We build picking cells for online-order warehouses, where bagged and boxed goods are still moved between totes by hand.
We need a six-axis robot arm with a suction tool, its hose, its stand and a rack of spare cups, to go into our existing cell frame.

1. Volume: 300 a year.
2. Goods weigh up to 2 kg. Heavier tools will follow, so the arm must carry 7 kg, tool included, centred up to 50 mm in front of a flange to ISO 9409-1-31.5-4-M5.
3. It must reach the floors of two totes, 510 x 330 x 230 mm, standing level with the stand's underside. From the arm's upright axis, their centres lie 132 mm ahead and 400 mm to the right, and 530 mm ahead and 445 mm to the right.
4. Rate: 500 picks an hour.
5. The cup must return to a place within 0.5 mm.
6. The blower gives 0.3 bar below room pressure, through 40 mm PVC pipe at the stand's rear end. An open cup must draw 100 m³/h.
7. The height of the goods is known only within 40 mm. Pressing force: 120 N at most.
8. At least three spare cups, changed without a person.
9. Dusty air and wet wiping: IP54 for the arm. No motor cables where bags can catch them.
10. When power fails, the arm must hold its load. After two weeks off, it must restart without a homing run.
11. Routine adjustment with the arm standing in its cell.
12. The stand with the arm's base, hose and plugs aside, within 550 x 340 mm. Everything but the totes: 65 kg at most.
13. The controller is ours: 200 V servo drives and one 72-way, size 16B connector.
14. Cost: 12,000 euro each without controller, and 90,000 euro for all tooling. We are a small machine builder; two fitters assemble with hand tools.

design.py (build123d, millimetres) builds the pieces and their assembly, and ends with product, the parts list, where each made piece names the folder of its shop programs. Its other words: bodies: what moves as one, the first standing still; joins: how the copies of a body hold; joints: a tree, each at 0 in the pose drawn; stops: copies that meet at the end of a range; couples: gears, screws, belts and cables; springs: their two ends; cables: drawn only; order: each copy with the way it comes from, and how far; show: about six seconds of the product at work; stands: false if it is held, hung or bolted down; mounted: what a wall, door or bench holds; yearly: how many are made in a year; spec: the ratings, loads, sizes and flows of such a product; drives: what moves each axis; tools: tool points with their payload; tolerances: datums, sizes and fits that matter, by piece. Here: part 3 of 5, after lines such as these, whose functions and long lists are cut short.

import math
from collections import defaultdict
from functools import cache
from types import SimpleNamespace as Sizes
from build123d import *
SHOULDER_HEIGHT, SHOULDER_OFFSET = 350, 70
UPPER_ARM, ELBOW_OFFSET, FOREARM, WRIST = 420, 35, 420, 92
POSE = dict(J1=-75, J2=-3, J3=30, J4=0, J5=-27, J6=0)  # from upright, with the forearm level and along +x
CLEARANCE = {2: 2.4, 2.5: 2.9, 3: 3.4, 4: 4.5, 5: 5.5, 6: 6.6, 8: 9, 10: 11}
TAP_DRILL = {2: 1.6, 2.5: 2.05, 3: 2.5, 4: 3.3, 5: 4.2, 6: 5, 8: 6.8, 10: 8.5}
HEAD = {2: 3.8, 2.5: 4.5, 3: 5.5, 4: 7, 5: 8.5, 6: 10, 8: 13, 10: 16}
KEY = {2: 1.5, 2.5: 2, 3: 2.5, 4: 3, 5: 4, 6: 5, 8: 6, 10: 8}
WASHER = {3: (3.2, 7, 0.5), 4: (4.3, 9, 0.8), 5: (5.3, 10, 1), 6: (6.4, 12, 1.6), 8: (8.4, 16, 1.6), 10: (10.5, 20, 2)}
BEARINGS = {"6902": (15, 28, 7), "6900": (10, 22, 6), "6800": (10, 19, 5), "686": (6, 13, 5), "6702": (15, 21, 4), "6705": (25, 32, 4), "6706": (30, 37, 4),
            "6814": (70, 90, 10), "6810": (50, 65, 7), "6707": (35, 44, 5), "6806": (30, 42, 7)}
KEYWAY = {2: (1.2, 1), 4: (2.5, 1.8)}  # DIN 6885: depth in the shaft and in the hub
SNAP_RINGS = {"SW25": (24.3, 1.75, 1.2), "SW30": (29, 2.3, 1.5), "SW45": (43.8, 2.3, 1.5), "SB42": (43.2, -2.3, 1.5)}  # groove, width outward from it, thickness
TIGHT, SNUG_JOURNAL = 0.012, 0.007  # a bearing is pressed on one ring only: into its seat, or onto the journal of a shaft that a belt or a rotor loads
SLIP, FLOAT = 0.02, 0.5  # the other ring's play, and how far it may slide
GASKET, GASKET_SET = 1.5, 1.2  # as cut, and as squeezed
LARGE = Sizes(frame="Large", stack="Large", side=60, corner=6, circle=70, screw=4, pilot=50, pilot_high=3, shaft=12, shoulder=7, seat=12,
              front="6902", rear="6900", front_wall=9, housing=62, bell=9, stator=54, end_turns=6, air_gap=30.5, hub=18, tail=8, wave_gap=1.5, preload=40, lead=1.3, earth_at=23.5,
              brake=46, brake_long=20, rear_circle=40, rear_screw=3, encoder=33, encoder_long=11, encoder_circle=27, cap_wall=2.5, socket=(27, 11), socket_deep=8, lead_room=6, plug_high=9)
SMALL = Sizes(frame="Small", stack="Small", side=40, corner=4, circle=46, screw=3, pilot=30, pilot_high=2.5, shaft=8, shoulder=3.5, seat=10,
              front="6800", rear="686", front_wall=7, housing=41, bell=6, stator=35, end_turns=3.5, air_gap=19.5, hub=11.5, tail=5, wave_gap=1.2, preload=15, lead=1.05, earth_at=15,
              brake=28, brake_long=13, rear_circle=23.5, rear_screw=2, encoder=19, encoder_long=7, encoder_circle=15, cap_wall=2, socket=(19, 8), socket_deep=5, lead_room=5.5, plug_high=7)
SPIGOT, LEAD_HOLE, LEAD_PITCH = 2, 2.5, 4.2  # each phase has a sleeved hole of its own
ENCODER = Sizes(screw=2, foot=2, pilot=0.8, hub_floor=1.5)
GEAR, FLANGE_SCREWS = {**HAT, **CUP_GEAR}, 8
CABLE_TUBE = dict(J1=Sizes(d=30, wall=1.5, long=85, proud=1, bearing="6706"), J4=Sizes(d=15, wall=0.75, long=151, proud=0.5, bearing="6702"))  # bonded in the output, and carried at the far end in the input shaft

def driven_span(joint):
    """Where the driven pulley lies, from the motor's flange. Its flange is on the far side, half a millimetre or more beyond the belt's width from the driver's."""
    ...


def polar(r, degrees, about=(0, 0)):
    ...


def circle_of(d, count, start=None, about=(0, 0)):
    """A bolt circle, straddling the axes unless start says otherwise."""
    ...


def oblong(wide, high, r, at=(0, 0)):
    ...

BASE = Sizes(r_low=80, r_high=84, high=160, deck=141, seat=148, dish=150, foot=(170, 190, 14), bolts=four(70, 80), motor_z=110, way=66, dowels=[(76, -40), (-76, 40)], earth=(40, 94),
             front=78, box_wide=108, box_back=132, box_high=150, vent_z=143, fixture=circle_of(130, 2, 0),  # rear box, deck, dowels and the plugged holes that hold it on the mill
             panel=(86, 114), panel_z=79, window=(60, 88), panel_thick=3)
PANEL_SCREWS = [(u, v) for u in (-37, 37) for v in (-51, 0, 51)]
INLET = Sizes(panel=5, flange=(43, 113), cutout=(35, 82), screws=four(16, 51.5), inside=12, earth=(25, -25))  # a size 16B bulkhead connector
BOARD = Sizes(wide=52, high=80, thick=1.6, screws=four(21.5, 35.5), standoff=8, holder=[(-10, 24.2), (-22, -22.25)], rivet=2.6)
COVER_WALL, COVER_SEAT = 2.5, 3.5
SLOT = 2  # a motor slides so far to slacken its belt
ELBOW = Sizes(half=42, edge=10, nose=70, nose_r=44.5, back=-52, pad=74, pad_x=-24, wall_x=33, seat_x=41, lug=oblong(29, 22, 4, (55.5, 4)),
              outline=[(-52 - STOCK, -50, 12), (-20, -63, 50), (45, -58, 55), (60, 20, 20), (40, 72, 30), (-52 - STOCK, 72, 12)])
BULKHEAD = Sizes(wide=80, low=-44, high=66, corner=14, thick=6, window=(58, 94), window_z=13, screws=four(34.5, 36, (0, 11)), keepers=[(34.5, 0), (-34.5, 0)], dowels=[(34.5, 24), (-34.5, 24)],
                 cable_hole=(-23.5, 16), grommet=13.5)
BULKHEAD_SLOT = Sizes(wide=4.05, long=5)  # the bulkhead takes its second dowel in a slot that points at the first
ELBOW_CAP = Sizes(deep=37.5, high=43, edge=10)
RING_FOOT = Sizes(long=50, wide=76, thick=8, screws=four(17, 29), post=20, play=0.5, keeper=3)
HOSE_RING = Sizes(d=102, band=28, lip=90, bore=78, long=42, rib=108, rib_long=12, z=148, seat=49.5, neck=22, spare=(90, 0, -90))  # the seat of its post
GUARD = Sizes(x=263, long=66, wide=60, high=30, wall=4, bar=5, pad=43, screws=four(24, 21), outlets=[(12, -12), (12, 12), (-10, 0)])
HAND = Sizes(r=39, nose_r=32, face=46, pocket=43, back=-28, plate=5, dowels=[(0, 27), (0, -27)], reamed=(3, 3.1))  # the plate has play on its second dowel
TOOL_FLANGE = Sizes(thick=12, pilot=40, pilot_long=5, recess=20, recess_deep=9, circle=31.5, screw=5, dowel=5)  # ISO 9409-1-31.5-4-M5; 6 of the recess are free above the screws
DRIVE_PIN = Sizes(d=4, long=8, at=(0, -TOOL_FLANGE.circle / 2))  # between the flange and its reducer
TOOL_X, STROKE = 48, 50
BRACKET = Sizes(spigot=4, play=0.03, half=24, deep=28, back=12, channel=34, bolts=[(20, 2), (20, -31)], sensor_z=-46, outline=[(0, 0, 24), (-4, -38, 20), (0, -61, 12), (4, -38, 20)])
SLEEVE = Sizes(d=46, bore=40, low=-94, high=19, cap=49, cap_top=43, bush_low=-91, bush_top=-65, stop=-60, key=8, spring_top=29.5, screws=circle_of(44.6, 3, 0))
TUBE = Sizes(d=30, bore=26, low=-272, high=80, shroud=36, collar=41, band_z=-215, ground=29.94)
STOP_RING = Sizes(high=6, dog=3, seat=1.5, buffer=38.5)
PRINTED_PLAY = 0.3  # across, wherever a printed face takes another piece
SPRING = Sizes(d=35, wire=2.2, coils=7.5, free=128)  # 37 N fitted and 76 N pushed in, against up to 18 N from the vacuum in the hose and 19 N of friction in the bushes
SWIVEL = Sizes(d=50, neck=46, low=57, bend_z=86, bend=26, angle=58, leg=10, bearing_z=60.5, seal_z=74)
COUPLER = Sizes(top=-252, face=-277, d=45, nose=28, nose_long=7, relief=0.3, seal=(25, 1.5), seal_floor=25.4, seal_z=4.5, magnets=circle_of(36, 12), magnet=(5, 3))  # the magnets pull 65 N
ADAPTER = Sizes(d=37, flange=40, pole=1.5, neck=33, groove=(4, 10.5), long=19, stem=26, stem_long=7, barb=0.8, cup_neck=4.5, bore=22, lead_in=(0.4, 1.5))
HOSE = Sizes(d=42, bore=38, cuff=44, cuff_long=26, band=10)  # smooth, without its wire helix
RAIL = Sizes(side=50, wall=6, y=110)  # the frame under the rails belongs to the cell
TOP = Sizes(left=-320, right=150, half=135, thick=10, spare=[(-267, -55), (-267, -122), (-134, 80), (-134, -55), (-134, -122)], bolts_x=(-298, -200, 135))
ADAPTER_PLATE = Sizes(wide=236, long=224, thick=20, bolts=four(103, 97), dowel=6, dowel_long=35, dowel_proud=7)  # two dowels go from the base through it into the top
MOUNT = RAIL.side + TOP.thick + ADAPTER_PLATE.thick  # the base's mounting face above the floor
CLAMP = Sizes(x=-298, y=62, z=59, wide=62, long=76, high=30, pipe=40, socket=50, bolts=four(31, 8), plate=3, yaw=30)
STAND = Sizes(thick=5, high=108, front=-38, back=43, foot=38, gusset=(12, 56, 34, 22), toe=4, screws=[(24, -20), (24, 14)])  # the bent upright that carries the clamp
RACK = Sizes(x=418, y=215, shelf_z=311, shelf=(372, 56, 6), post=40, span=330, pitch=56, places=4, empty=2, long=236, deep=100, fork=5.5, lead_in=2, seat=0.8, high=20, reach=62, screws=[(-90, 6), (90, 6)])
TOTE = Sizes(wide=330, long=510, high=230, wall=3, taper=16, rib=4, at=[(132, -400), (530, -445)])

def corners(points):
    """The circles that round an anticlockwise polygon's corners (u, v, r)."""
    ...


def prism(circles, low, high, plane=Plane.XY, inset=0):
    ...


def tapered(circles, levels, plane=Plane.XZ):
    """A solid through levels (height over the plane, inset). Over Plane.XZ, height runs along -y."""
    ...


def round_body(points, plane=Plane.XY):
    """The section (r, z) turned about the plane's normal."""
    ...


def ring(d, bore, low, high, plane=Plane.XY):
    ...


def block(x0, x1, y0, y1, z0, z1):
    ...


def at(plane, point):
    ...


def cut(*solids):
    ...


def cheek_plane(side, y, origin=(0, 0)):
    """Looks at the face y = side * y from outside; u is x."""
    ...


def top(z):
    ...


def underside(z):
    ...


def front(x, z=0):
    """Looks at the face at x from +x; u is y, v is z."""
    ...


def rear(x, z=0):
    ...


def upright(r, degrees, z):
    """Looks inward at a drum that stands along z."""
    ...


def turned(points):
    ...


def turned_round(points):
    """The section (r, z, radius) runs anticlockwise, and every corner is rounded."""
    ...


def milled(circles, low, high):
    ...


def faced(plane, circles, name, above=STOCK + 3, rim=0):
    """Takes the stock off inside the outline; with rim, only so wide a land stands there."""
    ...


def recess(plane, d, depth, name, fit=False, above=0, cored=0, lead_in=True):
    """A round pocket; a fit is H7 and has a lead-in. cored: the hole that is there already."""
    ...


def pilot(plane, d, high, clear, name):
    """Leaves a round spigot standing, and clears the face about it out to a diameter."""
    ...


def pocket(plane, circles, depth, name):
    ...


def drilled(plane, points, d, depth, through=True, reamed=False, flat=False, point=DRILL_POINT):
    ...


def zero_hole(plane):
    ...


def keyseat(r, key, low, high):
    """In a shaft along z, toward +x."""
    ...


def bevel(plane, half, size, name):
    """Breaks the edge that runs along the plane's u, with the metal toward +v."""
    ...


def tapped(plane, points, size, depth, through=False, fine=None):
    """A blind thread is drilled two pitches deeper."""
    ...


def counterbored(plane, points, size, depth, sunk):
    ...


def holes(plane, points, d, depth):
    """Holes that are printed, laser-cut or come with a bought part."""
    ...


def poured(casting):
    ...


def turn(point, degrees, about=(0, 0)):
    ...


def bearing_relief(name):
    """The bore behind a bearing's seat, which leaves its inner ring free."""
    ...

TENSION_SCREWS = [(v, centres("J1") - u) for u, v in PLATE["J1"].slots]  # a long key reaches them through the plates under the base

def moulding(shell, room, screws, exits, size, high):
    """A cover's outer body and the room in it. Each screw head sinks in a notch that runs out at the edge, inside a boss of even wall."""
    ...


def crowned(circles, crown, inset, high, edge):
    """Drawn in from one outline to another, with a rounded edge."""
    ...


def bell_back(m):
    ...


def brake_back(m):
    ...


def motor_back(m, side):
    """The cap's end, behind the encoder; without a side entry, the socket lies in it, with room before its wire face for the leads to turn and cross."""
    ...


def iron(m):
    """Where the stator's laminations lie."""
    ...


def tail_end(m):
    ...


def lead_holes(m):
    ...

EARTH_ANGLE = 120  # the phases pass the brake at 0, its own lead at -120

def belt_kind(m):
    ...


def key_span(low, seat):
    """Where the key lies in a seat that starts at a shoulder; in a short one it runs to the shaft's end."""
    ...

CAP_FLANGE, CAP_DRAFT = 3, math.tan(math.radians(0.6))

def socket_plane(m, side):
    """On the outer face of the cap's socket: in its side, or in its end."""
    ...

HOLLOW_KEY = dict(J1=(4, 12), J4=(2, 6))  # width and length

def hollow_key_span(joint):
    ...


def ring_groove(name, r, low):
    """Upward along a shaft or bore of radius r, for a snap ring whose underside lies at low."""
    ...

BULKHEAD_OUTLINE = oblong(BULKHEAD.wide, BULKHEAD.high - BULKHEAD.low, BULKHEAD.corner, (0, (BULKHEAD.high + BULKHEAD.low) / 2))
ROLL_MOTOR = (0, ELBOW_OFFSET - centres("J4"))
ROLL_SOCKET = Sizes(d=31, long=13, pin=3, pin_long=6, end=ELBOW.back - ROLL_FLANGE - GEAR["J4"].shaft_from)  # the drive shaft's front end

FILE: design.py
def make_bulkhead():
    b, (_, outer, wide) = BULKHEAD, BEARINGS["6705"]
    sliding = lambda p, d: [(p[0], p[1] - 0.5, d / 2), (p[0], p[1] + SLOT, d / 2)]
    with BuildPart() as bulkhead:
        milled(BULKHEAD_OUTLINE, 0, b.thick)
        recess(at(underside(0), (0, -ELBOW_OFFSET)), outer + SLIP, wide + FLOAT, "bearing seat", fit=True)
        recess(at(underside(wide + FLOAT), (0, -ELBOW_OFFSET)), bearing_relief("6705"), b.thick - wide - FLOAT, "way for the drive shaft")
        first, (u, v) = ((u, -v) for u, v in b.dowels)
        drilled(underside(0), [first], 4, b.thick, reamed=True)
        pocket(underside(0), [(u + side * (BULKHEAD_SLOT.long - BULKHEAD_SLOT.wide) / 2, v, BULKHEAD_SLOT.wide / 2) for side in (-1, 1)], b.thick, "slot for the second dowel")
        pocket(top(b.thick), sliding(ROLL_MOTOR, SMALL.pilot + 0.2), b.thick, "slot for the motor's pilot")
        for p in circle_of(SMALL.circle, 4, about=ROLL_MOTOR):
            pocket(top(b.thick), sliding(p, CLEARANCE[SMALL.screw]), b.thick, "slot for a motor screw")
        drilled(top(b.thick), b.screws + b.keepers, CLEARANCE[4], b.thick)
        drilled(top(b.thick), b.keepers, 8, 2.5, through=False, flat=True)
        drilled(top(b.thick), [b.cable_hole], b.grommet, b.thick)
    return bulkhead.part


def make_grommet(hole):
    r = hole / 2 + 0.02
    with BuildPart() as grommet:
        add(round_body([(r - 0.9, -BULKHEAD.thick, 0.3), (r, -BULKHEAD.thick, 0.3), (r, 0), (r + 1.5, 0), (r + 1.5, 1.5, 0.5), (r - 0.9, 1.5, 0.7)]))
    return grommet.part


ROLL_END = driven_span("J4")[1] + 3
ROLL_RINGS = (driven_span("J4")[0] - SNAP_RINGS["SW25"][2], driven_span("J4")[1])
ROLL_PIN = front(ROLL_SOCKET.d / 2, ROLL_SOCKET.end - ROLL_SOCKET.long / 2)


def make_roll_shaft():
    """Its pin drives the reducer's shaft. The belt's bearing is pressed on it against the shoulder, and slides in the bulkhead. Its rear end holds the cable tube's bearing."""
    s, g, (_, outer, wide) = ROLL_SOCKET, GEAR["J4"], BEARINGS[CABLE_TUBE["J4"].bearing]
    mouth, r, seat = s.end - s.long, (g.shaft - SLIP) / 2, (outer - TIGHT) / 2
    journal, journal_end = (BEARINGS["6705"][0] + SNUG_JOURNAL) / 2, BEARINGS["6705"][2] + FLOAT
    with BuildPart() as shaft:
        turned([(g.shaft / 2 + 0.01, mouth, 0.5), (s.d / 2, mouth, 0.5), (s.d / 2, s.end + 2), (r + 0.8, s.end + 5), (r + 0.8, 0), (journal, 0), (journal, journal_end), (r, journal_end + 1),
                *(p for z in ROLL_RINGS for p in ring_groove("SW25", r, z)),
                (r, ROLL_END, 0.3), (seat, ROLL_END, 0.3), (seat, ROLL_END - wide), (g.bore / 2, ROLL_END - wide), (g.bore / 2, s.end), (g.shaft / 2 + 0.01, s.end)])
        pocket(*keyseat(g.shaft / 2, HOLLOW_KEY["J4"][0], *hollow_key_span("J4")), "keyseat")
        drilled(ROLL_PIN, [(0, 0)], s.pin, (s.d - g.shaft) / 2 + 0.2, reamed=True)
    return shaft.part


def elbow_cap_moulding():
    b, c = BULKHEAD, ELBOW_CAP
    crown = oblong(b.wide - 4, c.high - b.low - 6, b.corner, (0, (c.high + b.low + 6) / 2))
    shell, room = (crowned(BULKHEAD_OUTLINE, crown, wall, c.deep - wall, c.edge - wall) for wall in (0, COVER_WALL))
    return moulding(shell, room, b.screws, [(u * 1.3, v) for u, v in b.screws], 4, c.deep)


def make_elbow_cap():
    with BuildPart() as cap:
        poured(elbow_cap_moulding())
    return cap.part


def make_elbow_gasket():
    with BuildPart() as gasket:
        add(prism(BULKHEAD_OUTLINE, 0, GASKET))
        cut(prism(BULKHEAD_OUTLINE, 0, GASKET, inset=3).cut(*(ring(13, 0, -1, 2, at(Plane.XY, p)) for p in BULKHEAD.screws)))
        holes(top(GASKET), BULKHEAD.screws, 4.2, GASKET)
    return gasket.part


# ================================================================ Wrist's front
def make_wrist_plate():
    """Its bore centres the motor's pilot and the reducer's hub, which end 0.5 apart."""
    g = GEAR["J6"]
    with BuildPart() as plate:
        turned([(SMALL.pilot / 2, 0, 0.3), (g.flange / 2, 0, 0.3), (g.flange / 2, HAND.plate, 0.3), (SMALL.pilot / 2, HAND.plate, 0.3)])
        drilled(top(HAND.plate), circle_of(g.circle, FLANGE_SCREWS), CLEARANCE[g.screw], HAND.plate)
        counterbored(top(HAND.plate), circle_of(SMALL.circle, 4), SMALL.screw, HAND.plate, 2)
        for p, d in zip(HAND.dowels, HAND.reamed):
            drilled(top(HAND.plate), [p], d, HAND.plate, reamed=True)
        zero_hole(upright(g.flange / 2, -45, HAND.plate / 2))
    return plate.part

def make_tool_flange():
    """z = 0 is the tool's face, to ISO 9409-1-31.5-4-M5."""
    t, g = TOOL_FLANGE, GEAR["J6"]
    lip = -t.thick - 1.5
    with BuildPart() as flange:
        turned([(0, -t.thick), (g.race / 2, -t.thick), (g.race / 2, lip, 0.3), (g.pilot / 2, lip), (g.pilot / 2, -t.pilot_long, 0.5), (t.pilot / 2 - 0.01, -t.pilot_long),
                (t.pilot / 2 - 0.01, 0, 0.5), (t.recess / 2, 0, 0.5), (t.recess / 2, -t.recess_deep), (0, -t.recess_deep)])
        tapped(top(0), circle_of(t.circle, 4), t.screw, t.thick, through=True)
        drilled(top(0), [(0, t.circle / 2)], t.dowel, t.thick, reamed=True)
        drilled(top(0), [DRIVE_PIN.at], DRIVE_PIN.d, t.thick, reamed=True)
        drilled(top(-t.recess_deep), circle_of(g.body_circle, g.body_screws), CLEARANCE[g.body_screw], t.thick - t.recess_deep)
        zero_hole(upright(g.pilot / 2, -45, -(t.thick + t.pilot_long) / 2))
    return flange.part


# ================================================================ Base panels and electrics
def panel_blank(thick):
    add(prism(oblong(*BASE.panel, 6), 0, thick))
    holes(top(thick), PANEL_SCREWS, CLEARANCE[4], thick)


def make_battery_panel():
    with BuildPart() as panel:
        panel_blank(BASE.panel_thick)
        drilled(top(BASE.panel_thick), BOARD.screws, 4.2, BASE.panel_thick)
    return panel.part


def make_connector_panel():
    with BuildPart() as panel:
        panel_blank(INLET.panel)
        cut(prism(oblong(*INLET.cutout, 3), 0, INLET.panel))
        tapped(top(INLET.panel), [*INLET.screws, INLET.earth], 4, INLET.panel, through=True)
    return panel.part


def make_panel_gasket():
    with BuildPart() as gasket:
        panel_blank(GASKET)
        cut(prism(oblong(BASE.window[0] + 2, BASE.window[1] + 6, 4), 0, GASKET))
    return gasket.part


def make_receptacle():
    # The frame behind its insert, which clamps the cables, is left off
    with BuildPart() as receptacle:
        wide, high = INLET.cutout
        add([prism(oblong(*INLET.flange, 4), 0, 3), prism(oblong(wide + 7, high + 11, 6), 0, 27), prism(oblong(wide - 1, high - 2, 3), -INLET.inside, 0)])
        cut(prism(oblong(wide, high, 3), 14, 27))
        holes(top(3), INLET.screws, CLEARANCE[4], 3)
    return receptacle.part


def make_earth_lug(d):
    with BuildPart() as lug:
        add([ring(2 * d, 0, 0, 1), block(-d / 2, d / 2, 0, 2 * d, 0, 1), ring(d, 0, 0, 5, at(Plane.XY, (0, 2 * d)))])
        holes(top(1), [(0, 0)], 1.07 * d, 1)
    return lug.part


def make_backup_board():
    with BuildPart() as board:
        with BuildSketch():
            Rectangle(BOARD.wide, BOARD.high)
            with Locations(*BOARD.screws):
                Circle(1.6, mode=Mode.SUBTRACT)
            with Locations(*BOARD.holder):
                Circle(BOARD.rivet / 2, mode=Mode.SUBTRACT)
        extrude(amount=BOARD.thick)
    return board.part


def make_purge_fitting():
    with BuildPart() as fitting:
        add(round_body([(2, -6), (4, -6, 0.5), (4, 0), (6, 0), (6, 12), (7.5, 12), (7.5, 20), (5, 22), (5, 27, 1), (2, 27)]))
        with BuildSketch():
            RegularPolygon(7, 6, major_radius=False)
            Circle(2, mode=Mode.SUBTRACT)
        extrude(amount=8)
    return fitting.part


def make_blanking_plug():
    # Its ribs are drawn as one band at their free size
    r = CLEARANCE[6] / 2 + 0.5
    with BuildPart() as plug:
        add(round_body([(0, -7), (r, -7, 0.8), (r, 0), (r + 1.5, 0), (r + 1.5, 1.5, 0.5), (0, 1.5)]))
    return plug.part


def make_buffer(b):
    with BuildPart() as buffer:
        add(round_body([(b.screw / 2 + 0.1, 0), (b.d / 2, 0), (b.d / 2, b.high, 1), (b.screw, b.high), (b.screw, b.floor), (b.screw / 2 + 0.1, b.floor)]))
    return buffer.part


def make_guard():
    """A length of rectangular tube, with windows in its top and sides."""
    g = GUARD
    with BuildPart() as guard:
        with BuildSketch(front(0, g.high / 2)):
            RectangleRounded(g.wide, g.high, 1)
            Rectangle(g.wide - 2 * g.wall, g.high - 2 * g.wall, mode=Mode.SUBTRACT)
        extrude(amount=g.long / 2, both=True)
        for face, across in ((top(g.high), g.wide), *((cheek_plane(side, g.wide / 2, (0, g.high / 2)), g.high) for side in (1, -1))):
            pocket(face, oblong(g.long - 2 * g.bar, across - 2 * g.wall - 1, 3.5), g.wall + 0.5, "window")
        drilled(top(g.wall), g.screws, CLEARANCE[3], g.wall)
        drilled(top(g.wall), g.outlets, 16, g.wall)
    return guard.part


def make_outlet():
    with BuildPart() as outlet:
        add(round_body([(0, -8), (5, -8, 0.5), (5, 0), (7, 0), (7, 5, 0.5), (6, 5), (6, 15, 0.5), (4, 15), (4, 7), (0, 7)]))
    return outlet.part


def make_outlet_plug():
    with BuildPart() as plug:
        add([round_body([(0, -8), (4.01, -8), (4.01, 0), (6, 0), (6, 12, 2.5), (0, 12)]), ring(8, 0, 0, 14, front(0, 7))])
    return plug.part


# ================================================================ Hose ring on the elbow
def make_foot_plate(bore):
    f = RING_FOOT
    with BuildPart() as plate:
        add(prism(oblong(f.long, f.wide, 5), 0, f.thick))
        drilled(top(f.thick), f.screws, CLEARANCE[5], f.thick)
        holes(top(f.thick), [(0, 0)], bore, f.thick)
    return plate.part


RING_HIGH = HOSE_RING.z - ELBOW.pad - 2 * RING_FOOT.thick


def make_hose_ring():
    """The hose runs along z; the post stands on its -x side."""
    r = HOSE_RING
    half = [(r.bore / 2, -r.long / 2, 3.5), (r.lip / 2, -r.long / 2, 1.5), (r.lip / 2, -r.band / 2, 1), (r.d / 2, -r.band / 2, 2), (r.d / 2, -r.rib_long / 2, 1), (r.rib / 2, -r.rib_long / 2, 1.5)]
    with BuildPart() as hose_ring:
        turned_round(half + [(x, -z, radius) for x, z, radius in reversed(half)])
        recess(rear(-r.rib / 2), r.neck, r.rib / 2 - r.seat, "seat of the post")
        tapped(rear(-r.seat), [(0, 0)], 5, r.seat - r.bore / 2 + 0.2, through=True)
        for angle in r.spare:  # for other mountings, and closed by screws
            tapped(upright(r.rib / 2, angle, 0), [(0, 0)], 5, 8)
    return hose_ring.part


def make_ring_post():
    """z = 0 lies on its bearing plate."""
    r, bore, journal, low = HOSE_RING, CLEARANCE[5] / 2, RING_FOOT.post / 2 - 0.15, -RING_FOOT.thick - RING_FOOT.play
    with BuildPart() as post:
        turned([(bore, low), (journal, low, 0.5), (journal, 0), (15, 0), (15, 2.5), (r.neck / 2 - 0.1, RING_HIGH - r.rib / 2), (r.neck / 2 - 0.1, RING_HIGH - r.seat, 0.3), (bore, RING_HIGH - r.seat)])
    return post.part


def make_ring_keeper():
    with BuildPart() as keeper:
        add(ring(RING_FOOT.post + 7, CLEARANCE[5], 0, RING_FOOT.keeper))
    return keeper.part


# ================================================================ Suction tool
def make_tool_bracket():
    """z = 0 lies on the flange; y is up."""
    b, t = BRACKET, TOOL_FLANGE
    with BuildPart() as bracket:
        milled(b.outline, -b.spigot, b.deep)
        pocket(top(b.deep), oblong(b.channel, 150, 4, (0, -24)), b.deep - b.back, "channel for the sleeve")
        counterbored(top(b.back), circle_of(t.circle, 4), t.screw, b.back + b.spigot, 5.5)
        drilled(top(b.back), [(0, t.circle / 2)], t.dowel, b.back + b.spigot, reamed=True)
        tapped(top(b.back), [(0, b.sensor_z)], 8, b.back + b.spigot, through=True, fine=1)
        pilot(underside(-b.spigot), t.recess - b.play, b.spigot, 156, "spigot")
        drilled(rear(-b.half), [(-z, x) for x, z in b.bolts], WASHER[5][1] + 1, b.half - b.channel / 2)
        tapped(front(b.half), [(z, x) for x, z in b.bolts], 5, b.half - b.channel / 2, through=True)
    return bracket.part


SLEEVE_SIDE = BRACKET.channel / 2 - 0.4  # its bolts bear on this side, and draw the other against the bracket's cheek

STOP_TOP = SLEEVE.stop + STOP_RING.high
SPRING_LOW = STOP_TOP + SNAP_RINGS["SW30"][2] + STOP_RING.seat
SWIVEL_RINGS = (SWIVEL.bearing_z - SNAP_RINGS["SW30"][2], SWIVEL.bearing_z + BEARINGS["6806"][2])
TUBE_RINGS = (STOP_TOP, *SWIVEL_RINGS)


def make_sleeve():
    s, b = SLEEVE, BRACKET
    with BuildPart() as sleeve:
        add(round_body([(0, s.low), (s.d / 2 + 1, s.low, 0.5), (s.d / 2 + 1, s.low + 3), (s.d / 2, s.low + 6), (s.d / 2, s.high - 11), (s.cap / 2, s.high - 9), (s.cap / 2, s.high), (0, s.high)]))
        add(prism(corners([(b.back - TOOL_X, -61, 2), (-12, -70, 2), (-12, s.high - 1, 2), (b.back - TOOL_X, s.high - 1, 2)]), -b.channel / 2, SLEEVE_SIDE, Plane.XZ))
        cut(round_body([(0, s.low), (TUBE.shroud / 2 + 0.6, s.low), (TUBE.shroud / 2 + 0.6, s.bush_low), (s.bore / 2, s.bush_low), (s.bore / 2, s.high), (0, s.high)]))
        cut(block(-s.bore / 2 - 3.5, 0, -s.key / 2 - 0.2, s.key / 2 + 0.2, (s.bush_top + s.stop) / 2, s.high))
        holes(cheek_plane(-1, b.channel / 2), [(x - TOOL_X, z) for x, z in b.bolts], CLEARANCE[5], b.channel)
        holes(rear(b.back - TOOL_X), [(0, b.sensor_z)], 9, 11)
        holes(top(s.high), s.screws, 1.7, 8)
    return sleeve.part


def make_sleeve_cap():
    s, spigot = SLEEVE, (SLEEVE.bore - PRINTED_PLAY) / 2
    with BuildPart() as cap:
        add(round_body([(18.5, s.high - 3), (spigot, s.high - 3, 0.3), (spigot, s.high), (s.cap / 2, s.high), (s.cap / 2, s.high + 2), (19, s.cap_top - 3), (19.5, s.cap_top - 2),
                        (19.5, s.cap_top, 0.5), (16.5, s.cap_top), (16.5, s.spring_top + 1.5), (18.5, s.spring_top + 1.5)]))
        holes(top(s.cap_top), s.screws, 2.4, s.cap_top - s.high)
        cut(*(prism([(u, v, 2.3), (u * 1.3, v * 1.3, 2.3)], s.high + 3, s.cap_top) for u, v in s.screws))
    return cap.part


def make_upper_bush():
    s, r, seat = SLEEVE, TUBE.ground / 2 + 0.08, 16.5 - PRINTED_PLAY / 2
    with BuildPart() as bush:
        turned([(r, s.spring_top, 0.3), (18.3, s.spring_top), (18.3, s.spring_top + 1.5), (seat, s.spring_top + 1.5), (seat, s.cap_top, 0.4), (r, s.cap_top)])
    return bush.part


def make_lower_bush():
    s, r, seat = SLEEVE, TUBE.shroud / 2 + 0.06, (SLEEVE.bore - PRINTED_PLAY) / 2
    with BuildPart() as bush:
        turned([(r, s.bush_low, 0.4), (seat, s.bush_low, 0.4), (seat, s.bush_top), (r, s.bush_top)])
    return bush.part


def make_suction_tube():
    r = TUBE.ground / 2
    with BuildPart() as tube:
        add(round_body([(TUBE.bore / 2, TUBE.low), (r, TUBE.low), *(p for z in TUBE_RINGS for p in ring_groove("SW30", r, z)), (r, TUBE.high), (TUBE.bore / 2, TUBE.high)]))
    return tube.part


ON_TUBE = TUBE.d / 2 + 0.02  # a bonded seat


def make_plunger():
    t, collar = TUBE, SLEEVE.low - STROKE
    with BuildPart() as plunger:
        turned([(ON_TUBE, collar - 11), (t.d / 2 + 1, collar - 11), (t.shroud / 2, collar - 4), (t.collar / 2, collar - 4, 1), (t.collar / 2, collar, 0.5), (t.shroud / 2, collar),
                (t.shroud / 2, SLEEVE.stop, 0.5), (ON_TUBE, SLEEVE.stop, 0.3)])
        pocket(top(SLEEVE.stop), oblong(t.shroud + 20, SLEEVE.key + PRINTED_PLAY, 1), STOP_RING.dog + 0.5, "slot for the stop ring's dogs")
    return plunger.part


def make_stop_ring():
    """Its key rises beside the spring, and holds a magnet before the sensor while the tube is fully out."""
    s, low, tip = SLEEVE, SLEEVE.stop - STOP_RING.dog, -SLEEVE.bore / 2 - 3
    with BuildPart() as stop:
        add([ring(s.bore - 0.8, 0, s.stop, STOP_TOP), block(tip, -SPRING.d / 2 - 0.8, -s.key / 2, s.key / 2, s.stop, BRACKET.sensor_z + 4)])
        add(ring(TUBE.shroud - 1, 0, low, s.stop) & block(tip, -tip, -s.key / 2, s.key / 2, low, s.stop))
        holes(top(STOP_TOP), [(0, 0)], TUBE.ground + PRINTED_PLAY, STOP_TOP - low)
        holes(rear(tip), [(0, BRACKET.sensor_z)], COUPLER.magnet[0] + PRINTED_PLAY, COUPLER.magnet[1])
    return stop.part


def make_spring_seat():
    with BuildPart() as seat:
        add(ring(SPRING.d + 1, TUBE.ground + PRINTED_PLAY, 0, STOP_RING.seat))
    return seat.part


SPRING_LONG = SLEEVE.spring_top - SPRING_LOW


def make_spring():
    # Drawn as the tube that it fills
    with BuildPart() as spring:
        add(ring(SPRING.d, SPRING.d - 2 * SPRING.wire, 0, SPRING_LONG))
    return spring.part


def make_tube_band():
    with BuildPart() as band:
        turned([(ON_TUBE, -6, 0.3), (TUBE.d / 2 + 2, -6, 0.5), (TUBE.d / 2 + 2, 6, 0.5), (ON_TUBE, 6, 0.3)])
    return band.part


def make_coupler():
    """A short cone at the nose's root centres the cup; the rest of the nose is relieved, so that a cocked cup falls back square."""
    c, a = COUPLER, ADAPTER
    r, tip, seal, cone = c.nose / 2 - c.relief, c.face - c.nose_long, c.face - c.seal_z, c.nose / 2 - 0.05
    with BuildPart() as coupler:
        turned([(a.bore / 2, tip), (r, tip, 0.6), (r, seal - 1), (c.seal_floor / 2, seal - 1), (c.seal_floor / 2, seal + 1), (r, seal + 1), (r, seal + 1.2), (cone, c.face - a.pole - a.lead_in[1]),
                (cone + a.lead_in[0], c.face - a.pole), (cone + a.lead_in[0], c.face), (c.d / 2, c.face, 1), (c.d / 2, c.face + 6, 1.5),
                (19.5, c.face + 6), (16.5, c.top), (ON_TUBE, c.top, 0.3), (ON_TUBE, TUBE.low), (a.bore / 2, TUBE.low)])
        drilled(underside(c.face), c.magnets, c.magnet[0] + 0.1, c.magnet[1], through=False, flat=True)
    return coupler.part


def make_cup_adapter():
    """z = 0 meets the coupler's face."""
    a, end = ADAPTER, -ADAPTER.long - ADAPTER.stem_long
    with BuildPart() as adapter:
        turned([(a.bore / 2, end), (a.stem / 2 + a.barb, end, 1.2), (a.stem / 2 + a.barb, -a.long - a.cup_neck), (a.stem / 2, -a.long - a.cup_neck), (a.stem / 2, -a.long),
                (a.d / 2, -a.long, 0.5), (a.d / 2, -a.groove[1]), (a.neck / 2, -a.groove[1]), (a.neck / 2, -a.groove[0]),
                (a.flange / 2, -a.groove[0]), (a.flange / 2, -a.pole), (COUPLER.nose / 2 + a.lead_in[0], -a.pole), (COUPLER.nose / 2, -a.pole - a.lead_in[1]),
                (COUPLER.nose / 2, -COUPLER.nose_long - 1), (a.bore / 2, -COUPLER.nose_long - 1)])
    return adapter.part


def make_pole_ring():
    with BuildPart() as pole:
        add(ring(ADAPTER.flange, COUPLER.nose + 1.5, 0, ADAPTER.pole))
    return pole.part


def make_cup_screen():
    r = ADAPTER.bore / 2
    sector = [(4.7, -24), (r, -27.5), (r, 0), (r, 27.5), (4.7, 24)]
    with BuildPart() as screen:
        add(ring(ADAPTER.stem - 1, 7, 0, 0.5))
        cut(*(prism(corners([(*polar(radius, angle + 60 * k), 0.6) for radius, angle in sector]), 0, 0.5) for k in range(6)))
    return screen.part


def make_bellows(cup):
    """z = 0 meets the adapter's shoulder."""
    r, neck, low = cup.bellows / 2, ADAPTER.stem / 2 - 0.2, -ADAPTER.cup_neck
    with BuildPart() as bellows:
        add(round_body([(neck, 0), (r - 3.5, 0), (r, -3.5, 0.8), (r - 4, -7.5), (r - 1.5, -10.5, 0.6), (r - 3.5, -12), (r - 6, -12), (r - 3.8, -10.3), (r - 5.8, -7.5), (r - 2.2, -3.5), (r - 4, -1.6),
                        (neck + 1.6, -1.6), (neck + 1.6, low), (neck, low)]))
    return bellows.part


def make_cup_lip(cup):
    r = cup.bellows / 2 - 3.5
    with BuildPart() as lip:
        add(round_body([(r - 2.5, -12), (r, -12), (r, -18), (cup.lip / 2, -24), (cup.lip / 2, -25), (cup.lip / 2 - 1.2, -25), (r - 2.5, -18.5)]))
    return lip.part


def bend_end(z, radius, angle):
    """Where a bend that starts upward at height z and turns toward -x ends; its z is the way on."""
    return Plane(Pos(-radius, 0, z) * Rot(0, -angle, 0) * Pos(radius, 0, 0))


def bend(d, bore, z, radius, angle):
    section = top(z) * Face(Wire.make_circle(d / 2), [Wire.make_circle(bore / 2)])
    return Solid.revolve(section, angle, Axis((-radius, 0, z), (0, -1, 0)))


SWIVEL_END = bend_end(SWIVEL.bend_z, SWIVEL.bend, SWIVEL.angle)


def make_tool_elbow():
    """A snap ring in its mouth keeps it on the bearing."""
    s, (_, outer, wide), r, (groove, _, thick) = SWIVEL, BEARINGS["6806"], TUBE.d / 2 + 0.2, SNAP_RINGS["SB42"]
    spigot, barb = HOSE.bore / 2, s.leg + HOSE.band + 5
    with BuildPart() as elbow:
        add(round_body([(outer / 2 - 2, s.low), (s.d / 2, s.low, 0.5), (s.d / 2 - 0.5, s.bend_z - 6), (s.neck / 2, s.bend_z), (r, s.bend_z), (r, s.seal_z + 1.1), (r + 0.95, s.seal_z + 1.1),
                        (r + 0.95, s.seal_z - 1.1), (r, s.seal_z - 1.1), (r, s.bearing_z + wide + 2.5), (outer / 2 - 2, s.bearing_z + wide + 2.5)]))
        recess(underside(s.low), outer + SLIP, s.bearing_z + wide - s.low, "bearing seat", fit=True, cored=outer - 4)
        cut(ring(groove, 0, s.bearing_z - thick - 0.1, s.bearing_z + 0.1))
        add(bend(s.neck, 2 * r, s.bend_z, s.bend, s.angle))
        add(round_body([(r, 0), (s.neck / 2, 0), (s.neck / 2 - 1, s.leg), (spigot, s.leg), (spigot, barb), (spigot + 0.5, barb), (spigot, barb + 4), (spigot, s.leg + HOSE.cuff_long, 1),
                        (r + 1.5, s.leg + HOSE.cuff_long)], SWIVEL_END))
        add(ring(7, 0, 19, s.neck / 2 + 4, Plane((0, 0, s.bend_z + 9), z_dir=(1, 1, 0))))
    return elbow.part


def make_cuff():
    with BuildPart() as cuff:
        add(round_body([(HOSE.bore / 2, 0), (HOSE.cuff / 2, 0), (HOSE.cuff / 2, HOSE.cuff_long - 8), (HOSE.d / 2, HOSE.cuff_long), (HOSE.bore / 2, HOSE.cuff_long)]))
    return cuff.part


def make_hose_band():
    with BuildPart() as band:
        add([ring(HOSE.cuff + 1.6, HOSE.cuff, 0, HOSE.band), ring(7.5, 0, -10, 12, Plane((HOSE.cuff / 2 + 4.1, 0, HOSE.band / 2), z_dir=(0, 1, 0)))])
    return band.part


def make_slide_sensor():
    with BuildPart() as sensor:
        add(round_body([(0, -12), (2.5, -12), (3, -8), (4, -8), (4, 22, 0.5), (0, 22)]))
    return sensor.part


# ================================================================ Pedestal and the hose's fixed end
RAIL_BOLTS = [(x, y) for x in TOP.bolts_x for y in (RAIL.y, -RAIL.y)]
STAND_AT = (CLAMP.x + CLAMP.wide / 2, CLAMP.y)
STAND_SCREWS = [(STAND_AT[0] + u, STAND_AT[1] + v) for u, v in STAND.screws]


def make_rail():
    with BuildPart() as rail:
        with BuildSketch(Plane.YZ.offset(TOP.left)):
            RectangleRounded(RAIL.side, RAIL.side, 2 * RAIL.wall)
            RectangleRounded(RAIL.side - 2 * RAIL.wall, RAIL.side - 2 * RAIL.wall, RAIL.wall, mode=Mode.SUBTRACT)
        extrude(amount=TOP.right - TOP.left)
        tapped(top(RAIL.side / 2), [(x, 0) for x in TOP.bolts_x], 6, RAIL.wall, through=True)
    return rail.part


def make_pedestal_top():
    with BuildPart() as plate:
        add(prism(oblong(TOP.right - TOP.left, 2 * TOP.half, 4, ((TOP.left + TOP.right) / 2, 0)), 0, TOP.thick))
        holes(top(TOP.thick), TOP.spare, 11, TOP.thick)
        holes(top(TOP.thick), TENSION_SCREWS, 12, TOP.thick)
        drilled(top(TOP.thick), BASE.dowels, ADAPTER_PLATE.dowel, TOP.thick, reamed=True)
        drilled(top(TOP.thick), RAIL_BOLTS, CLEARANCE[6], TOP.thick)
        tapped(top(TOP.thick), ADAPTER_PLATE.bolts, 8, TOP.thick, through=True)
        tapped(top(TOP.thick), STAND_SCREWS, 6, TOP.thick, through=True)
    return plate.part


def make_adapter_plate():
    a = ADAPTER_PLATE
    with BuildPart() as plate:
        add(prism(oblong(a.wide, a.long, 6), 0, a.thick))
        drilled(top(a.thick), a.bolts, CLEARANCE[8], a.thick)
        drilled(top(a.thick), TENSION_SCREWS, CLEARANCE[6], a.thick)
        drilled(top(a.thick), BASE.dowels, a.dowel, a.thick, reamed=True)
        tapped(top(a.thick), BASE.bolts, 10, a.thick, through=True)
    return plate.part


def make_clamp_half():
    """The pipe stands at the origin; this half lies toward +x, and is fitted upside down."""
    c = CLAMP
    with BuildPart() as half:
        milled(oblong(c.wide / 2 - 0.5, c.long, 1, (c.wide / 4 + 0.25, 0)), -c.high / 2, c.high / 2)
        recess(top(c.high / 2), c.socket + 0.6, c.high / 2, "room for the lower elbow")
        recess(top(0), c.pipe, c.high / 2, "seat for the pipe")
        drilled(front(c.wide / 2), c.bolts, CLEARANCE[6], c.wide / 2)
    return half.part


CLAMP_HIGH = CLAMP.z + ADAPTER_PLATE.thick  # above the pedestal's top


def make_clamp_plate():
    with BuildPart() as plate:
        add(prism(oblong(CLAMP.long, 2 * (STAND.high - CLAMP_HIGH), 4), 0, CLAMP.plate))
        holes(top(CLAMP.plate), CLAMP.bolts, CLEARANCE[6], CLAMP.plate)
    return plate.part


def make_clamp_stand():
    """The upright's outer face is x = 0; foot and gusset are bent toward +x."""
    s, t = STAND, STAND.thick
    low, high, wide, narrow = s.gusset
    with BuildPart() as stand:
        add(block(0, t, s.front, s.back, 2 * t, s.high))
        add(block(2 * t, s.foot, s.front, s.back, 0, t))
        add(Solid.revolve(Face(Wire.make_polygon([(0, s.front, 2 * t), (t, s.front, 2 * t), (t, s.back, 2 * t), (0, s.back, 2 * t)])), 90, Axis((2 * t, 0, 2 * t), (0, -1, 0))))
        add(Solid.revolve(Face(Wire.make_polygon([(0, s.back, low), (t, s.back, low), (t, s.back, high), (0, s.back, high)])), 90, Axis((2 * t, s.back, 0), (0, 0, -1))))
        add(Solid.extrude(Face(Wire.make_polygon([(x, s.back + t, z) for x, z in ((2 * t, low), (wide, low), (wide, low + s.toe), (narrow, high), (2 * t, high))])), (0, t, 0)))
        holes(front(t, CLAMP_HIGH), CLAMP.bolts, CLEARANCE[6], t)
        holes(top(t), s.screws, CLEARANCE[6], t)
    return stand.part


PIPE = Sizes(wall=2, socket=26, body=46, bend=23.5)  # PVC pipe and fittings, d 40, to EN ISO 1452
UPPER_ELBOW, LOWER_ELBOW = (45, 36), (90, 47)  # the angle, and from each mouth to the corner of the centre line
HOSE_SWIVEL = Sizes(long=46.5, sleeve=47, sleeve_long=26)  # from the elbow's mouth to the cuff


def make_pipe():
    with BuildPart() as pipe:
        with BuildSketch(top(-PIPE.socket)):
            Circle(CLAMP.pipe / 2)
            Circle(CLAMP.pipe / 2 - PIPE.wall, mode=Mode.SUBTRACT)
        extrude(amount=CLAMP.high / 2 + 2 * PIPE.socket)
    return pipe.part


def elbow_mouth(angle, leg):
    """The second mouth of an elbow whose first is z = 0."""
    return Plane(Pos(0, 0, leg) * Rot(0, -angle, 0) * Pos(0, 0, leg))


def make_pipe_elbow(angle, leg):
    straight, bore = leg - PIPE.bend * math.tan(math.radians(angle / 2)), CLAMP.pipe - 2 * PIPE.wall
    mouths = (underside(0), elbow_mouth(angle, leg))
    with BuildPart() as elbow:
        add(bend(PIPE.body, bore, straight, PIPE.bend, angle))
        add([round_body([(bore / 2, -straight), (PIPE.body / 2, -straight), (CLAMP.socket / 2, 3 - straight), (CLAMP.socket / 2, 0), (bore / 2, 0)], mouth) for mouth in mouths])
        cut(*(ring(CLAMP.pipe + 0.1, 0, -PIPE.socket, 0, mouth) for mouth in mouths))
    return elbow.part


def make_hose_swivel():
    # Its fixed and its turning half are drawn as one
    r, s = CLAMP.pipe / 2, HOSE_SWIVEL
    with BuildPart() as swivel:
        add(round_body([(r - 4, -PIPE.socket), (r, -PIPE.socket, 0.5), (r, 0), (s.sleeve / 2, 0, 0.5), (s.sleeve / 2, s.sleeve_long, 1), (r + 0.5, s.sleeve_long), (r + 0.5, s.long), (HOSE.bore / 2, s.long),
                        (HOSE.bore / 2, s.long + HOSE.cuff_long, 1), (r - 4, s.long + HOSE.cuff_long)]))
    return swivel.part


# ================================================================ Cup rack and totes
POST_HIGH = MOUNT + RACK.shelf_z  # the cell's posts end under the shelf
POST_SLOT = Sizes(mouth=8, lip=4, wide=16, deep=11)
RACK_PANEL = 6  # thick; it stands against the slots' front lips
RACK_PLACES = [(RACK.pitch * (k - (RACK.places - 1) / 2), -RACK.reach) for k in range(RACK.places)]


def make_post():
    half, s = RACK.post / 2, POST_SLOT
    groove = [(half, s.mouth / 2), (half - s.lip, s.mouth / 2), (half - s.lip, s.wide / 2), (half - s.lip - 3, s.wide / 2), (half - s.deep, s.mouth / 2)]
    with BuildPart() as post:
        with BuildSketch():
            RectangleRounded(RACK.post, RACK.post, 3)
            with PolarLocations(0, 4):
                Polygon(*groove, *((u, -v) for u, v in groove[::-1]), align=None, mode=Mode.SUBTRACT)
            Circle(TAP_DRILL[8] / 2, mode=Mode.SUBTRACT)
        extrude(amount=POST_HIGH)
        tapped(top(POST_HIGH), [(0, 0)], 8, 18)
    return post.part


def make_rack_panel():
    with BuildPart() as panel:
        add(prism(oblong(RACK.span - RACK.post + 2 * POST_SLOT.deep - 1, POST_HIGH - 0.5, 1, (0, POST_HIGH / 2 - 0.25)), POST_SLOT.mouth / 2 - RACK_PANEL, POST_SLOT.mouth / 2))
    return panel.part


def make_rack_shelf():
    long, deep, thick = RACK.shelf
    with BuildPart() as shelf:
        add(prism(oblong(long, deep, 3), 0, thick))
        holes(top(thick), [(side * RACK.span / 2, 0) for side in (1, -1)], CLEARANCE[8], thick)
        tapped(top(thick), RACK.screws, 5, thick, through=True)
    return shelf.part


def make_cup_rack():
    r, back = RACK, 18
    with BuildPart() as rack:
        milled(oblong(r.long, r.deep, 4, (0, back - r.deep / 2)), 0, r.high)
        faced(top(r.fork), oblong(r.long + 30, r.deep, 1, (0, -6 - r.deep / 2)), "forks", above=r.high - r.fork)
        for u, v in RACK_PLACES:
            pocket(top(r.fork), [(u, v, ADAPTER.neck / 2 + 0.25), (u, v - 22, ADAPTER.neck / 2 + 0.25)], r.fork, "fork")
            recess(at(top(r.fork), (u, v)), ADAPTER.flange + 0.6, r.seat, "seat that keeps a cup", cored=ADAPTER.neck)
        bevel(Plane((0, back - r.deep, r.fork)), r.long / 2 + 2, r.lead_in, "tips of the tines")
        bevel(Plane((0, back - r.deep, 0), x_dir=(-1, 0, 0), z_dir=(0, 0, -1)), r.long / 2 + 2, r.lead_in, "tips of the tines")
        counterbored(top(r.high), r.screws, 5, r.high, 6)
    return rack.part


def make_tote(ribs_inside):
    t = TOTE
    rim = oblong(t.wide, t.long, 34)
    along, across = [(u, side * t.long / 2) for u in range(-120, 121, 40) for side in (1, -1)], [(side * t.wide / 2, v) for v in range(-200, 201, 50) for side in (1, -1)]
    ribs = [block(u - 1.5, u + 1.5, v - 40, v + 40, 1, t.high - 4) for u, v in along[2:-2]] + [block(u - 40, u + 40, v - 1.5, v + 1.5, 1, t.high - 4) for u, v in across]
    skin = lambda inset, low: tapered(rim, [(low, 12 + t.taper + inset), (t.high, 12 + inset)], Plane.XY)
    with BuildPart() as tote:
        add([skin(0, 0), prism(rim, t.high - 5, t.high), prism(rim, t.high - 22, t.high - 18)])
        add([block(u - 1.5, u + 1.5, 2 - t.long / 2, t.long / 2 - 2, t.high - 20, t.high - 3) for u, _ in along[::2]])
        add([block(2 - t.wide / 2, t.wide / 2 - 2, v - 1.5, v + 1.5, t.high - 20, t.high - 3) for _, v in across[::2]])
        cut(skin(t.wall, t.wall))
        if ribs_inside:
            wall = skin(1, 1).cut(skin(t.wall + t.rib, 1))
            add([wall & one for one in ribs])
        else:  # ribs outside, and stacking tabs on the rim
            wall = skin(-t.rib, 1).cut(skin(1, 1))
            add([wall & one for one in ribs])
            add([block(u - 25, u + 25, side * (t.long / 2 - 3) - 2, side * (t.long / 2 - 3) + 2, t.high - 1, t.high + 6) for u in (-60, 60) for side in (1, -1)])
            add([block(side * (t.wide / 2 - 3) - 2, side * (t.wide / 2 - 3) + 2, v - 30, v + 30, t.high - 1, t.high + 6) for v in (-150, 150) for side in (1, -1)])
    return tote.part


# ================================================================ Standard parts
def key_socket(across, high, deep):
    with BuildSketch(top(high)) as socket:
        RegularPolygon(across / 2, 6, major_radius=False)
    extrude(socket.sketch, -deep, mode=Mode.SUBTRACT)


def make_screw(d, long, button=False):
    head = [(0.95 * d, 0), (0.95 * d, 0.1 * d), (0.78 * d, 0.33 * d), (0.4 * d, 0.55 * d)] if button else [(HEAD[d] / 2, 0), (HEAD[d] / 2, d, 0.08 * d)]
    with BuildPart() as screw:
        add(round_body([(0, -long), (d / 2, -long, 0.1 * d), (d / 2, 0), *head, (0, head[-1][1])]))
        key_socket(0.62 * d if button else KEY[d], head[-1][1], 0.55 * head[-1][1])
    return screw.part


def make_key(wide, long):
    """It lies along z from 0, with its underside at x = 0."""
    with BuildPart() as key:
        add(prism([(0, wide / 2, wide / 2), (0, long - wide / 2, wide / 2)], 0, wide, front(0)))
    return key.part


def make_snap_ring(name):
    groove, wide, thick = SNAP_RINGS[name]
    with BuildPart() as snap:
        add(ring(max(groove, groove + 2 * wide), min(groove, groove + 2 * wide), 0, thick))
        cut(block(-groove, 0, -1.5, 1.5, 0, thick))
    return snap.part


def make_tapping_screw():
    with BuildPart() as screw:
        add(round_body([(0, -9.5), (0.25, -9.5), (1.1, -7.8), (1.1, 0), (2, 0), (2, 1.6, 0.6), (0, 1.6)]))
    return screw.part


def make_ring(d, bore, low, high):
    """Washers, inserts, standoffs, pins and magnets."""
    with BuildPart() as part:
        add(ring(d, bore, low, high))
    return part.part


def make_nut(d, across, high):
    with BuildPart() as nut:
        with BuildSketch():
            RegularPolygon(across / 2, 6, major_radius=False)
            Circle(d / 2, mode=Mode.SUBTRACT)
        extrude(amount=high)
    return nut.part


def make_dome_nut():
    with BuildPart() as nut:
        with BuildSketch():
            RegularPolygon(5, 6, major_radius=False)
        extrude(amount=5)
        with Locations((0, 0, 5)):
            Cylinder(4.75, 2.25, align=(Align.CENTER, Align.CENTER, Align.MIN))
        with Locations((0, 0, 7.25)):
            Sphere(4.75, arc_size1=0, align=(Align.CENTER, Align.CENTER, Align.MIN))
        holes(underside(0), [(0, 0)], 6, 8)
    return nut.part


def make_o_ring(bore, cord):
    with BuildPart() as seal:
        Torus((bore + cord) / 2, cord / 2)
    return seal.part


# ================================================================ Where everything stands, and in which order it goes together
BASE_AT = Pos(0, 0, MOUNT)
TURRET_AT = BASE_AT * Rot(0, 0, POSE["J1"])
ARM_AT = TURRET_AT * Pos(SHOULDER_OFFSET, 0, SHOULDER_HEIGHT) * Rot(0, POSE["J2"], 0)
ELBOW_AT = ARM_AT * Pos(0, 0, UPPER_ARM) * Rot(0, POSE["J3"], 0)
FOREARM_AT = ELBOW_AT * Pos(0, 0, ELBOW_OFFSET) * Rot(POSE["J4"], 0, 0)
WRIST_AT = FOREARM_AT * Pos(FOREARM, 0, 0) * Rot(0, POSE["J5"], 0)
FLANGE_AT = WRIST_AT * Pos(WRIST, 0, 0) * Rot(POSE["J6"], 0, 0)
TUBE_AT = FLANGE_AT * Pos(TOOL_X, 0, 0)
WORLD, FLIP = Location(), Rot(180, 0, 0)
X, Y, Z, BACK, RIGHT, DOWN = (1, 0, 0), (0, 1, 0), (0, 0, 1), (-1, 0, 0), (0, -1, 0), (0, 0, -1)

places, bodies, joins, order, joints, couples, drives, cables = defaultdict(list), defaultdict(list, base=[]), [], [], [], [], [], []
standard, plug_at, clamp_at = {}, {}, {}


def spot(frame, *p):
    return [round(v, 4) for v in (frame * Pos(*p)).position]


def way(frame, direction):
    return [round(v, 7) for v in (frame * Pos(*direction)).position - frame.position]


def put(piece, body, *frames):
    """Places copies of a piece on a body, and gives their names."""
    names = [f"{piece}-{len(places[piece]) + k + 1}" for k in range(len(frames))]
    places[piece] += frames
    bodies[body] += names
    return names


def step(copies, frame=None, direction=Z, travel=40):
    return {"put": copies} if frame is None else {"put": copies, "from": way(frame, direction), "travel": travel}


def sideways(one, frame, rise, reach):
    """The same step for copies that come in under an overhang: from the side, and then down."""
    here = {name: (frame.inverse() * places[name.rsplit("-", 1)[0]][int(name.rsplit("-", 1)[1]) - 1]).position.Y for name in one["put"]}
    return [{"put": [name for name, y in here.items() if y * side > 0], "path": [way(frame, (0, 0, rise)), way(frame, (0, side * reach, 0))]} for side in (1, -1)]


def group(name, *steps):
    order.append({"group": name, "steps": list(steps)})
    return ["@" + name]


def join(how, copies, other):
    joins.extend([copy, other[0], how] for copy in copies)

def screwed(body, frame, points, d, long, button=False):
    """The step that drives screws down into the frame's z = 0."""
    name = f"{'Button screw' if button else 'Screw'} M{d}x{long}"
    standard[name] = f"{'ISO7380' if button else 'ISO4762'} M{d}x{long}"
    return step(put(name, body, *(frame * Pos(*p) for p in points)), frame, Z, long + 2)


def washers(body, frame, points, d):
    standard[f"Washer M{d}"] = f"ISO7089 M{d}"
    return step(put(f"Washer M{d}", body, *(frame * Pos(*p) for p in points)), frame, Z, 9)


def keyed(body, frame, d, wide, span):
    """The step that lays a key in a shaft of that diameter."""
    return step(put(f"Key {wide}x{wide}x{span[1] - span[0]:g}", body, frame * Pos(d / 2 - KEYWAY[wide][0], 0, span[0])), frame, X, wide)


def end_screw(body, frame, kind):
    """The steps that clamp a pulley against its shaft's shoulder."""
    return [step(put(f"End washer M{kind.screw}", body, frame), frame, Z, 8), screwed(body, frame * Pos(0, 0, kind.washer[2]), [(0, 0)], kind.screw, 4 * kind.screw - 6, button=True)]


def snapped(name, body, frame, direction=Z, travel=20):
    return step(put(f"Snap ring {name}", body, frame), frame, direction, travel)


def dowels(d, long, body, into, frame, points, low, direction=Z):
    name = f"Dowel {d}x{long}"
    standard[name] = f"ISO2338 {d}x{long}"
    pins = put(name, body, *(frame * Pos(*p, low) for p in points))
    join("press", pins, into)
    return step(pins, frame, direction, long)


def earthed(name, body, frame, d, long):
    """The steps that screw a ring terminal down on bare metal."""
    return [step(put(name, body, frame), frame, Z, 7), screwed(body, frame * Pos(0, 0, 1), [(0, 0)], d, long)]


def bearing(name, frame, inner_body, outer_body):
    return put(f"Bearing {name} inner ring", inner_body, frame), put(f"Bearing {name} outer ring", outer_body, frame)


def hinge(name, on, moves, frame, axis, **more):
    joints.append({"name": name, "type": "hinge", "on": on, "moves": moves, "at": spot(frame, 0, 0, 0), "axis": way(frame, axis), **more})


def via(body, frame, point, direction):
    return [body, spot(frame, *point), way(frame, Vector(direction).normalized())]


def cable(d, *through, finish="black rubber"):
    cables.append({"d": d, "finish": finish, "through": list(through)})


def servo(joint, m, body, frame, side=False, angled=False):
    """Builds a motor; gives its steps, its stator and rotor, and the step for its plug."""
    size, rotor, large = m.frame, f"{joint} motor", m.frame == "Large"
    tail = frame * Pos(0, 0, (LARGE if large else SMALL).housing - m.housing)  # what sits behind the stack is the same for a whole frame size
    behind = lambda z: frame * Location(underside(z))
    hinge(rotor, body, rotor, frame, Z)
    housing, stator, bell = put(f"{m.stack} motor housing", body, frame), put(f"{m.stack} stator", body, frame), put(f"{size} end bell", body, tail)
    shaft, magnets = put(f"{m.stack} motor shaft", rotor, frame), put(f"{m.stack} rotor", rotor, frame)
    fore_at, aft_at = frame * Pos(0, 0, -m.front_wall), frame * Pos(0, 0, SPIGOT - m.housing - BEARINGS[m.rear][2])
    fore, aft = bearing(m.front, fore_at, rotor, body), bearing(m.rear, aft_at, rotor, body)
    spring = put(f"{size} wave washer", body, aft_at * Pos(0, 0, -m.wave_gap))
    brake, encoder = (put(f"{size} {part}", body, tail) + put(f"{size} {part} disc", rotor, tail) for part in ("brake", "encoder"))  # both discs are driven by the shaft's flat
    cap = put(f"{size} motor cap{', side entry' * side}", body, tail)
    plug_at[joint] = mouth = frame * Location(socket_plane(m, side))
    socket, plug = put(f"{size} motor socket", body, mouth), put(f"{size} motor plug{', angled' * angled}", body, mouth)
    sleeves = put("Large lead sleeve" if large else "Lead sleeve", body, *(frame * Pos(*p, bell_back(m)) for p in lead_holes(m)))
    for how, piece, other in (("glue", stator, housing), ("glue", sleeves, bell), ("glue", magnets, shaft), ("press", fore[0], shaft), ("press", aft[0], shaft), ("glue", fore[1], housing),
                              ("glue", socket, cap), ("press", plug, socket)):  # the plug is held by its own latch
        join(how, piece, other)
    down = lambda part, travel=m.housing + 60: step(part, frame, DOWN, travel)
    armature = group(f"{joint} armature", step(shaft), step(magnets, frame, Z, m.housing + 30), step(fore[0] + fore[1], frame, Z, 40), down(aft[0] + aft[1], 40))
    shield = group(f"{joint} end bell", step(bell), down(sleeves, 12), step(spring, frame, Z, 10))
    steps = [step(housing), down(stator), down(armature), down(shield, 45), screwed(body, behind(bell_back(m)), circle_of(m.circle, 2, 45), m.screw, 4 * m.screw),
             *earthed(f"{size} earth lug", body, frame * Rot(0, 0, EARTH_ANGLE) * Pos(m.earth_at, 0, bell_back(m)) * FLIP, m.rear_screw, m.rear_screw + 3),
             down(brake, 35), screwed(body, behind(brake_back(m)), circle_of(m.rear_circle, 3), m.rear_screw, 25 if large else 16),
             down(encoder, 15), screwed(body, behind(brake_back(m) - ENCODER.foot), circle_of(m.encoder_circle, 2), ENCODER.screw, 6),
             screwed(rotor, behind(tail_end(m) - ENCODER.hub_floor), [(0, 0)], m.rear_screw, 2 * m.rear_screw + 2),
             down(cap, bell_back(m) - motor_back(m, side) + 2), step(socket, mouth, Z, m.socket_deep + 2),
             screwed(body, behind(bell_back(m) - CAP_FLANGE), circle_of(m.circle, 2, -45), m.screw, 20 if large else 14)]
    motor_leads(m, body, frame, side)
    return Sizes(steps=steps, by=stator + magnets, plug=step(plug, mouth, Z, m.socket_deep), rotor=rotor, key=keyed(rotor, frame, m.shaft, belt_kind(m).key, key_span(m.shoulder, m.seat)))


def motor_leads(m, body, frame, side):
    """The three phases, the earth core from its lug, and the brake's and the encoder's leads, each as far as the socket."""
    go = lambda point, direction: via(body, frame, point, direction)
    back, wide, high = bell_back(m), m.socket[0] / 2, m.socket[1] / 2
    lane = m.brake / 2 + 1.5  # between brake and cap
    barrel = turn((m.earth_at, -2 * m.rear_screw), EARTH_ANGLE)
    on_brake, on_encoder = m.earth_at - 1.5 * m.rear_screw, brake_back(m) - m.encoder_long + 3
    if side:
        z = socket_plane(m, side).origin.Z
        around = lambda degrees, sense: go((*polar(lane, degrees), z - 1), (*polar(1, degrees + 90 * sense), 0))
        phases = [[go((lane - 1.5, y, back - 5.5), DOWN), go((lane, y, z - 2.5), (1, 0, -1.8))] for _, y in lead_holes(m)]
        earth = [go((*barrel, back - 5), DOWN), around(62, -1), go((lane, 0.55 * wide, z - 1), (0.6, -1, 0))]
        brake = [go((*polar(on_brake, -EARTH_ANGLE), z - 1), (*polar(1, -85), 0)), around(-75, 1), go((lane, -0.55 * wide, z - 1), (0.6, 1, 0))]
        encoder = [go((m.encoder / 2, 0, on_encoder), X), go((lane + 0.8, 0, z - high), Z)]
    else:
        face, bend = motor_back(m, side) + m.socket_deep, 3 * m.lead

        def across(start, end):
            """Down beside the encoder, in behind it, and down into the socket's wire face."""
            u, v = tuple((Vector(*end) - Vector(*start)).normalized())[:2]
            level = [(x + reach * u, y + reach * v, face + bend) for (x, y), reach in ((start, bend), (end, -bend))]
            return [go((*start, face + 2 * bend), DOWN), *(go(p, (u, v, 0)) for p in level), go((*end, face), DOWN)]

        lane_at, row = polar(lane - 1, -EARTH_ANGLE), high - 2.5
        phases = [across((x, y), (wide - 2.5 - abs(y) / 2, row * y / LEAD_PITCH)) for x, y in lead_holes(m)]
        earth = [go((*barrel, back - 5), DOWN), *across(barrel, (0, row))]
        brake = [go((*polar(on_brake, -EARTH_ANGLE), brake_back(m) + 7), (*polar(1, -EARTH_ANGLE), -1)), go((*lane_at, brake_back(m) + 1), DOWN), *across(lane_at, (0, -row))]
        encoder = [go((-m.encoder / 2, 0, face + 3 * bend), BACK), *across((-m.encoder / 2 - bend, 0), (4 - wide, 0))]
    for p, rest in zip(lead_holes(m), phases):
        cable(m.lead, go((*p, iron(m)[0] - m.end_turns), DOWN), go((*p, back), DOWN), *rest, finish="red plastic")
    cable(m.lead, *earth, finish="green plastic")
    for lead in (brake, encoder):  # the cores of each are drawn as one
        cable(1, *lead, finish="blue plastic")
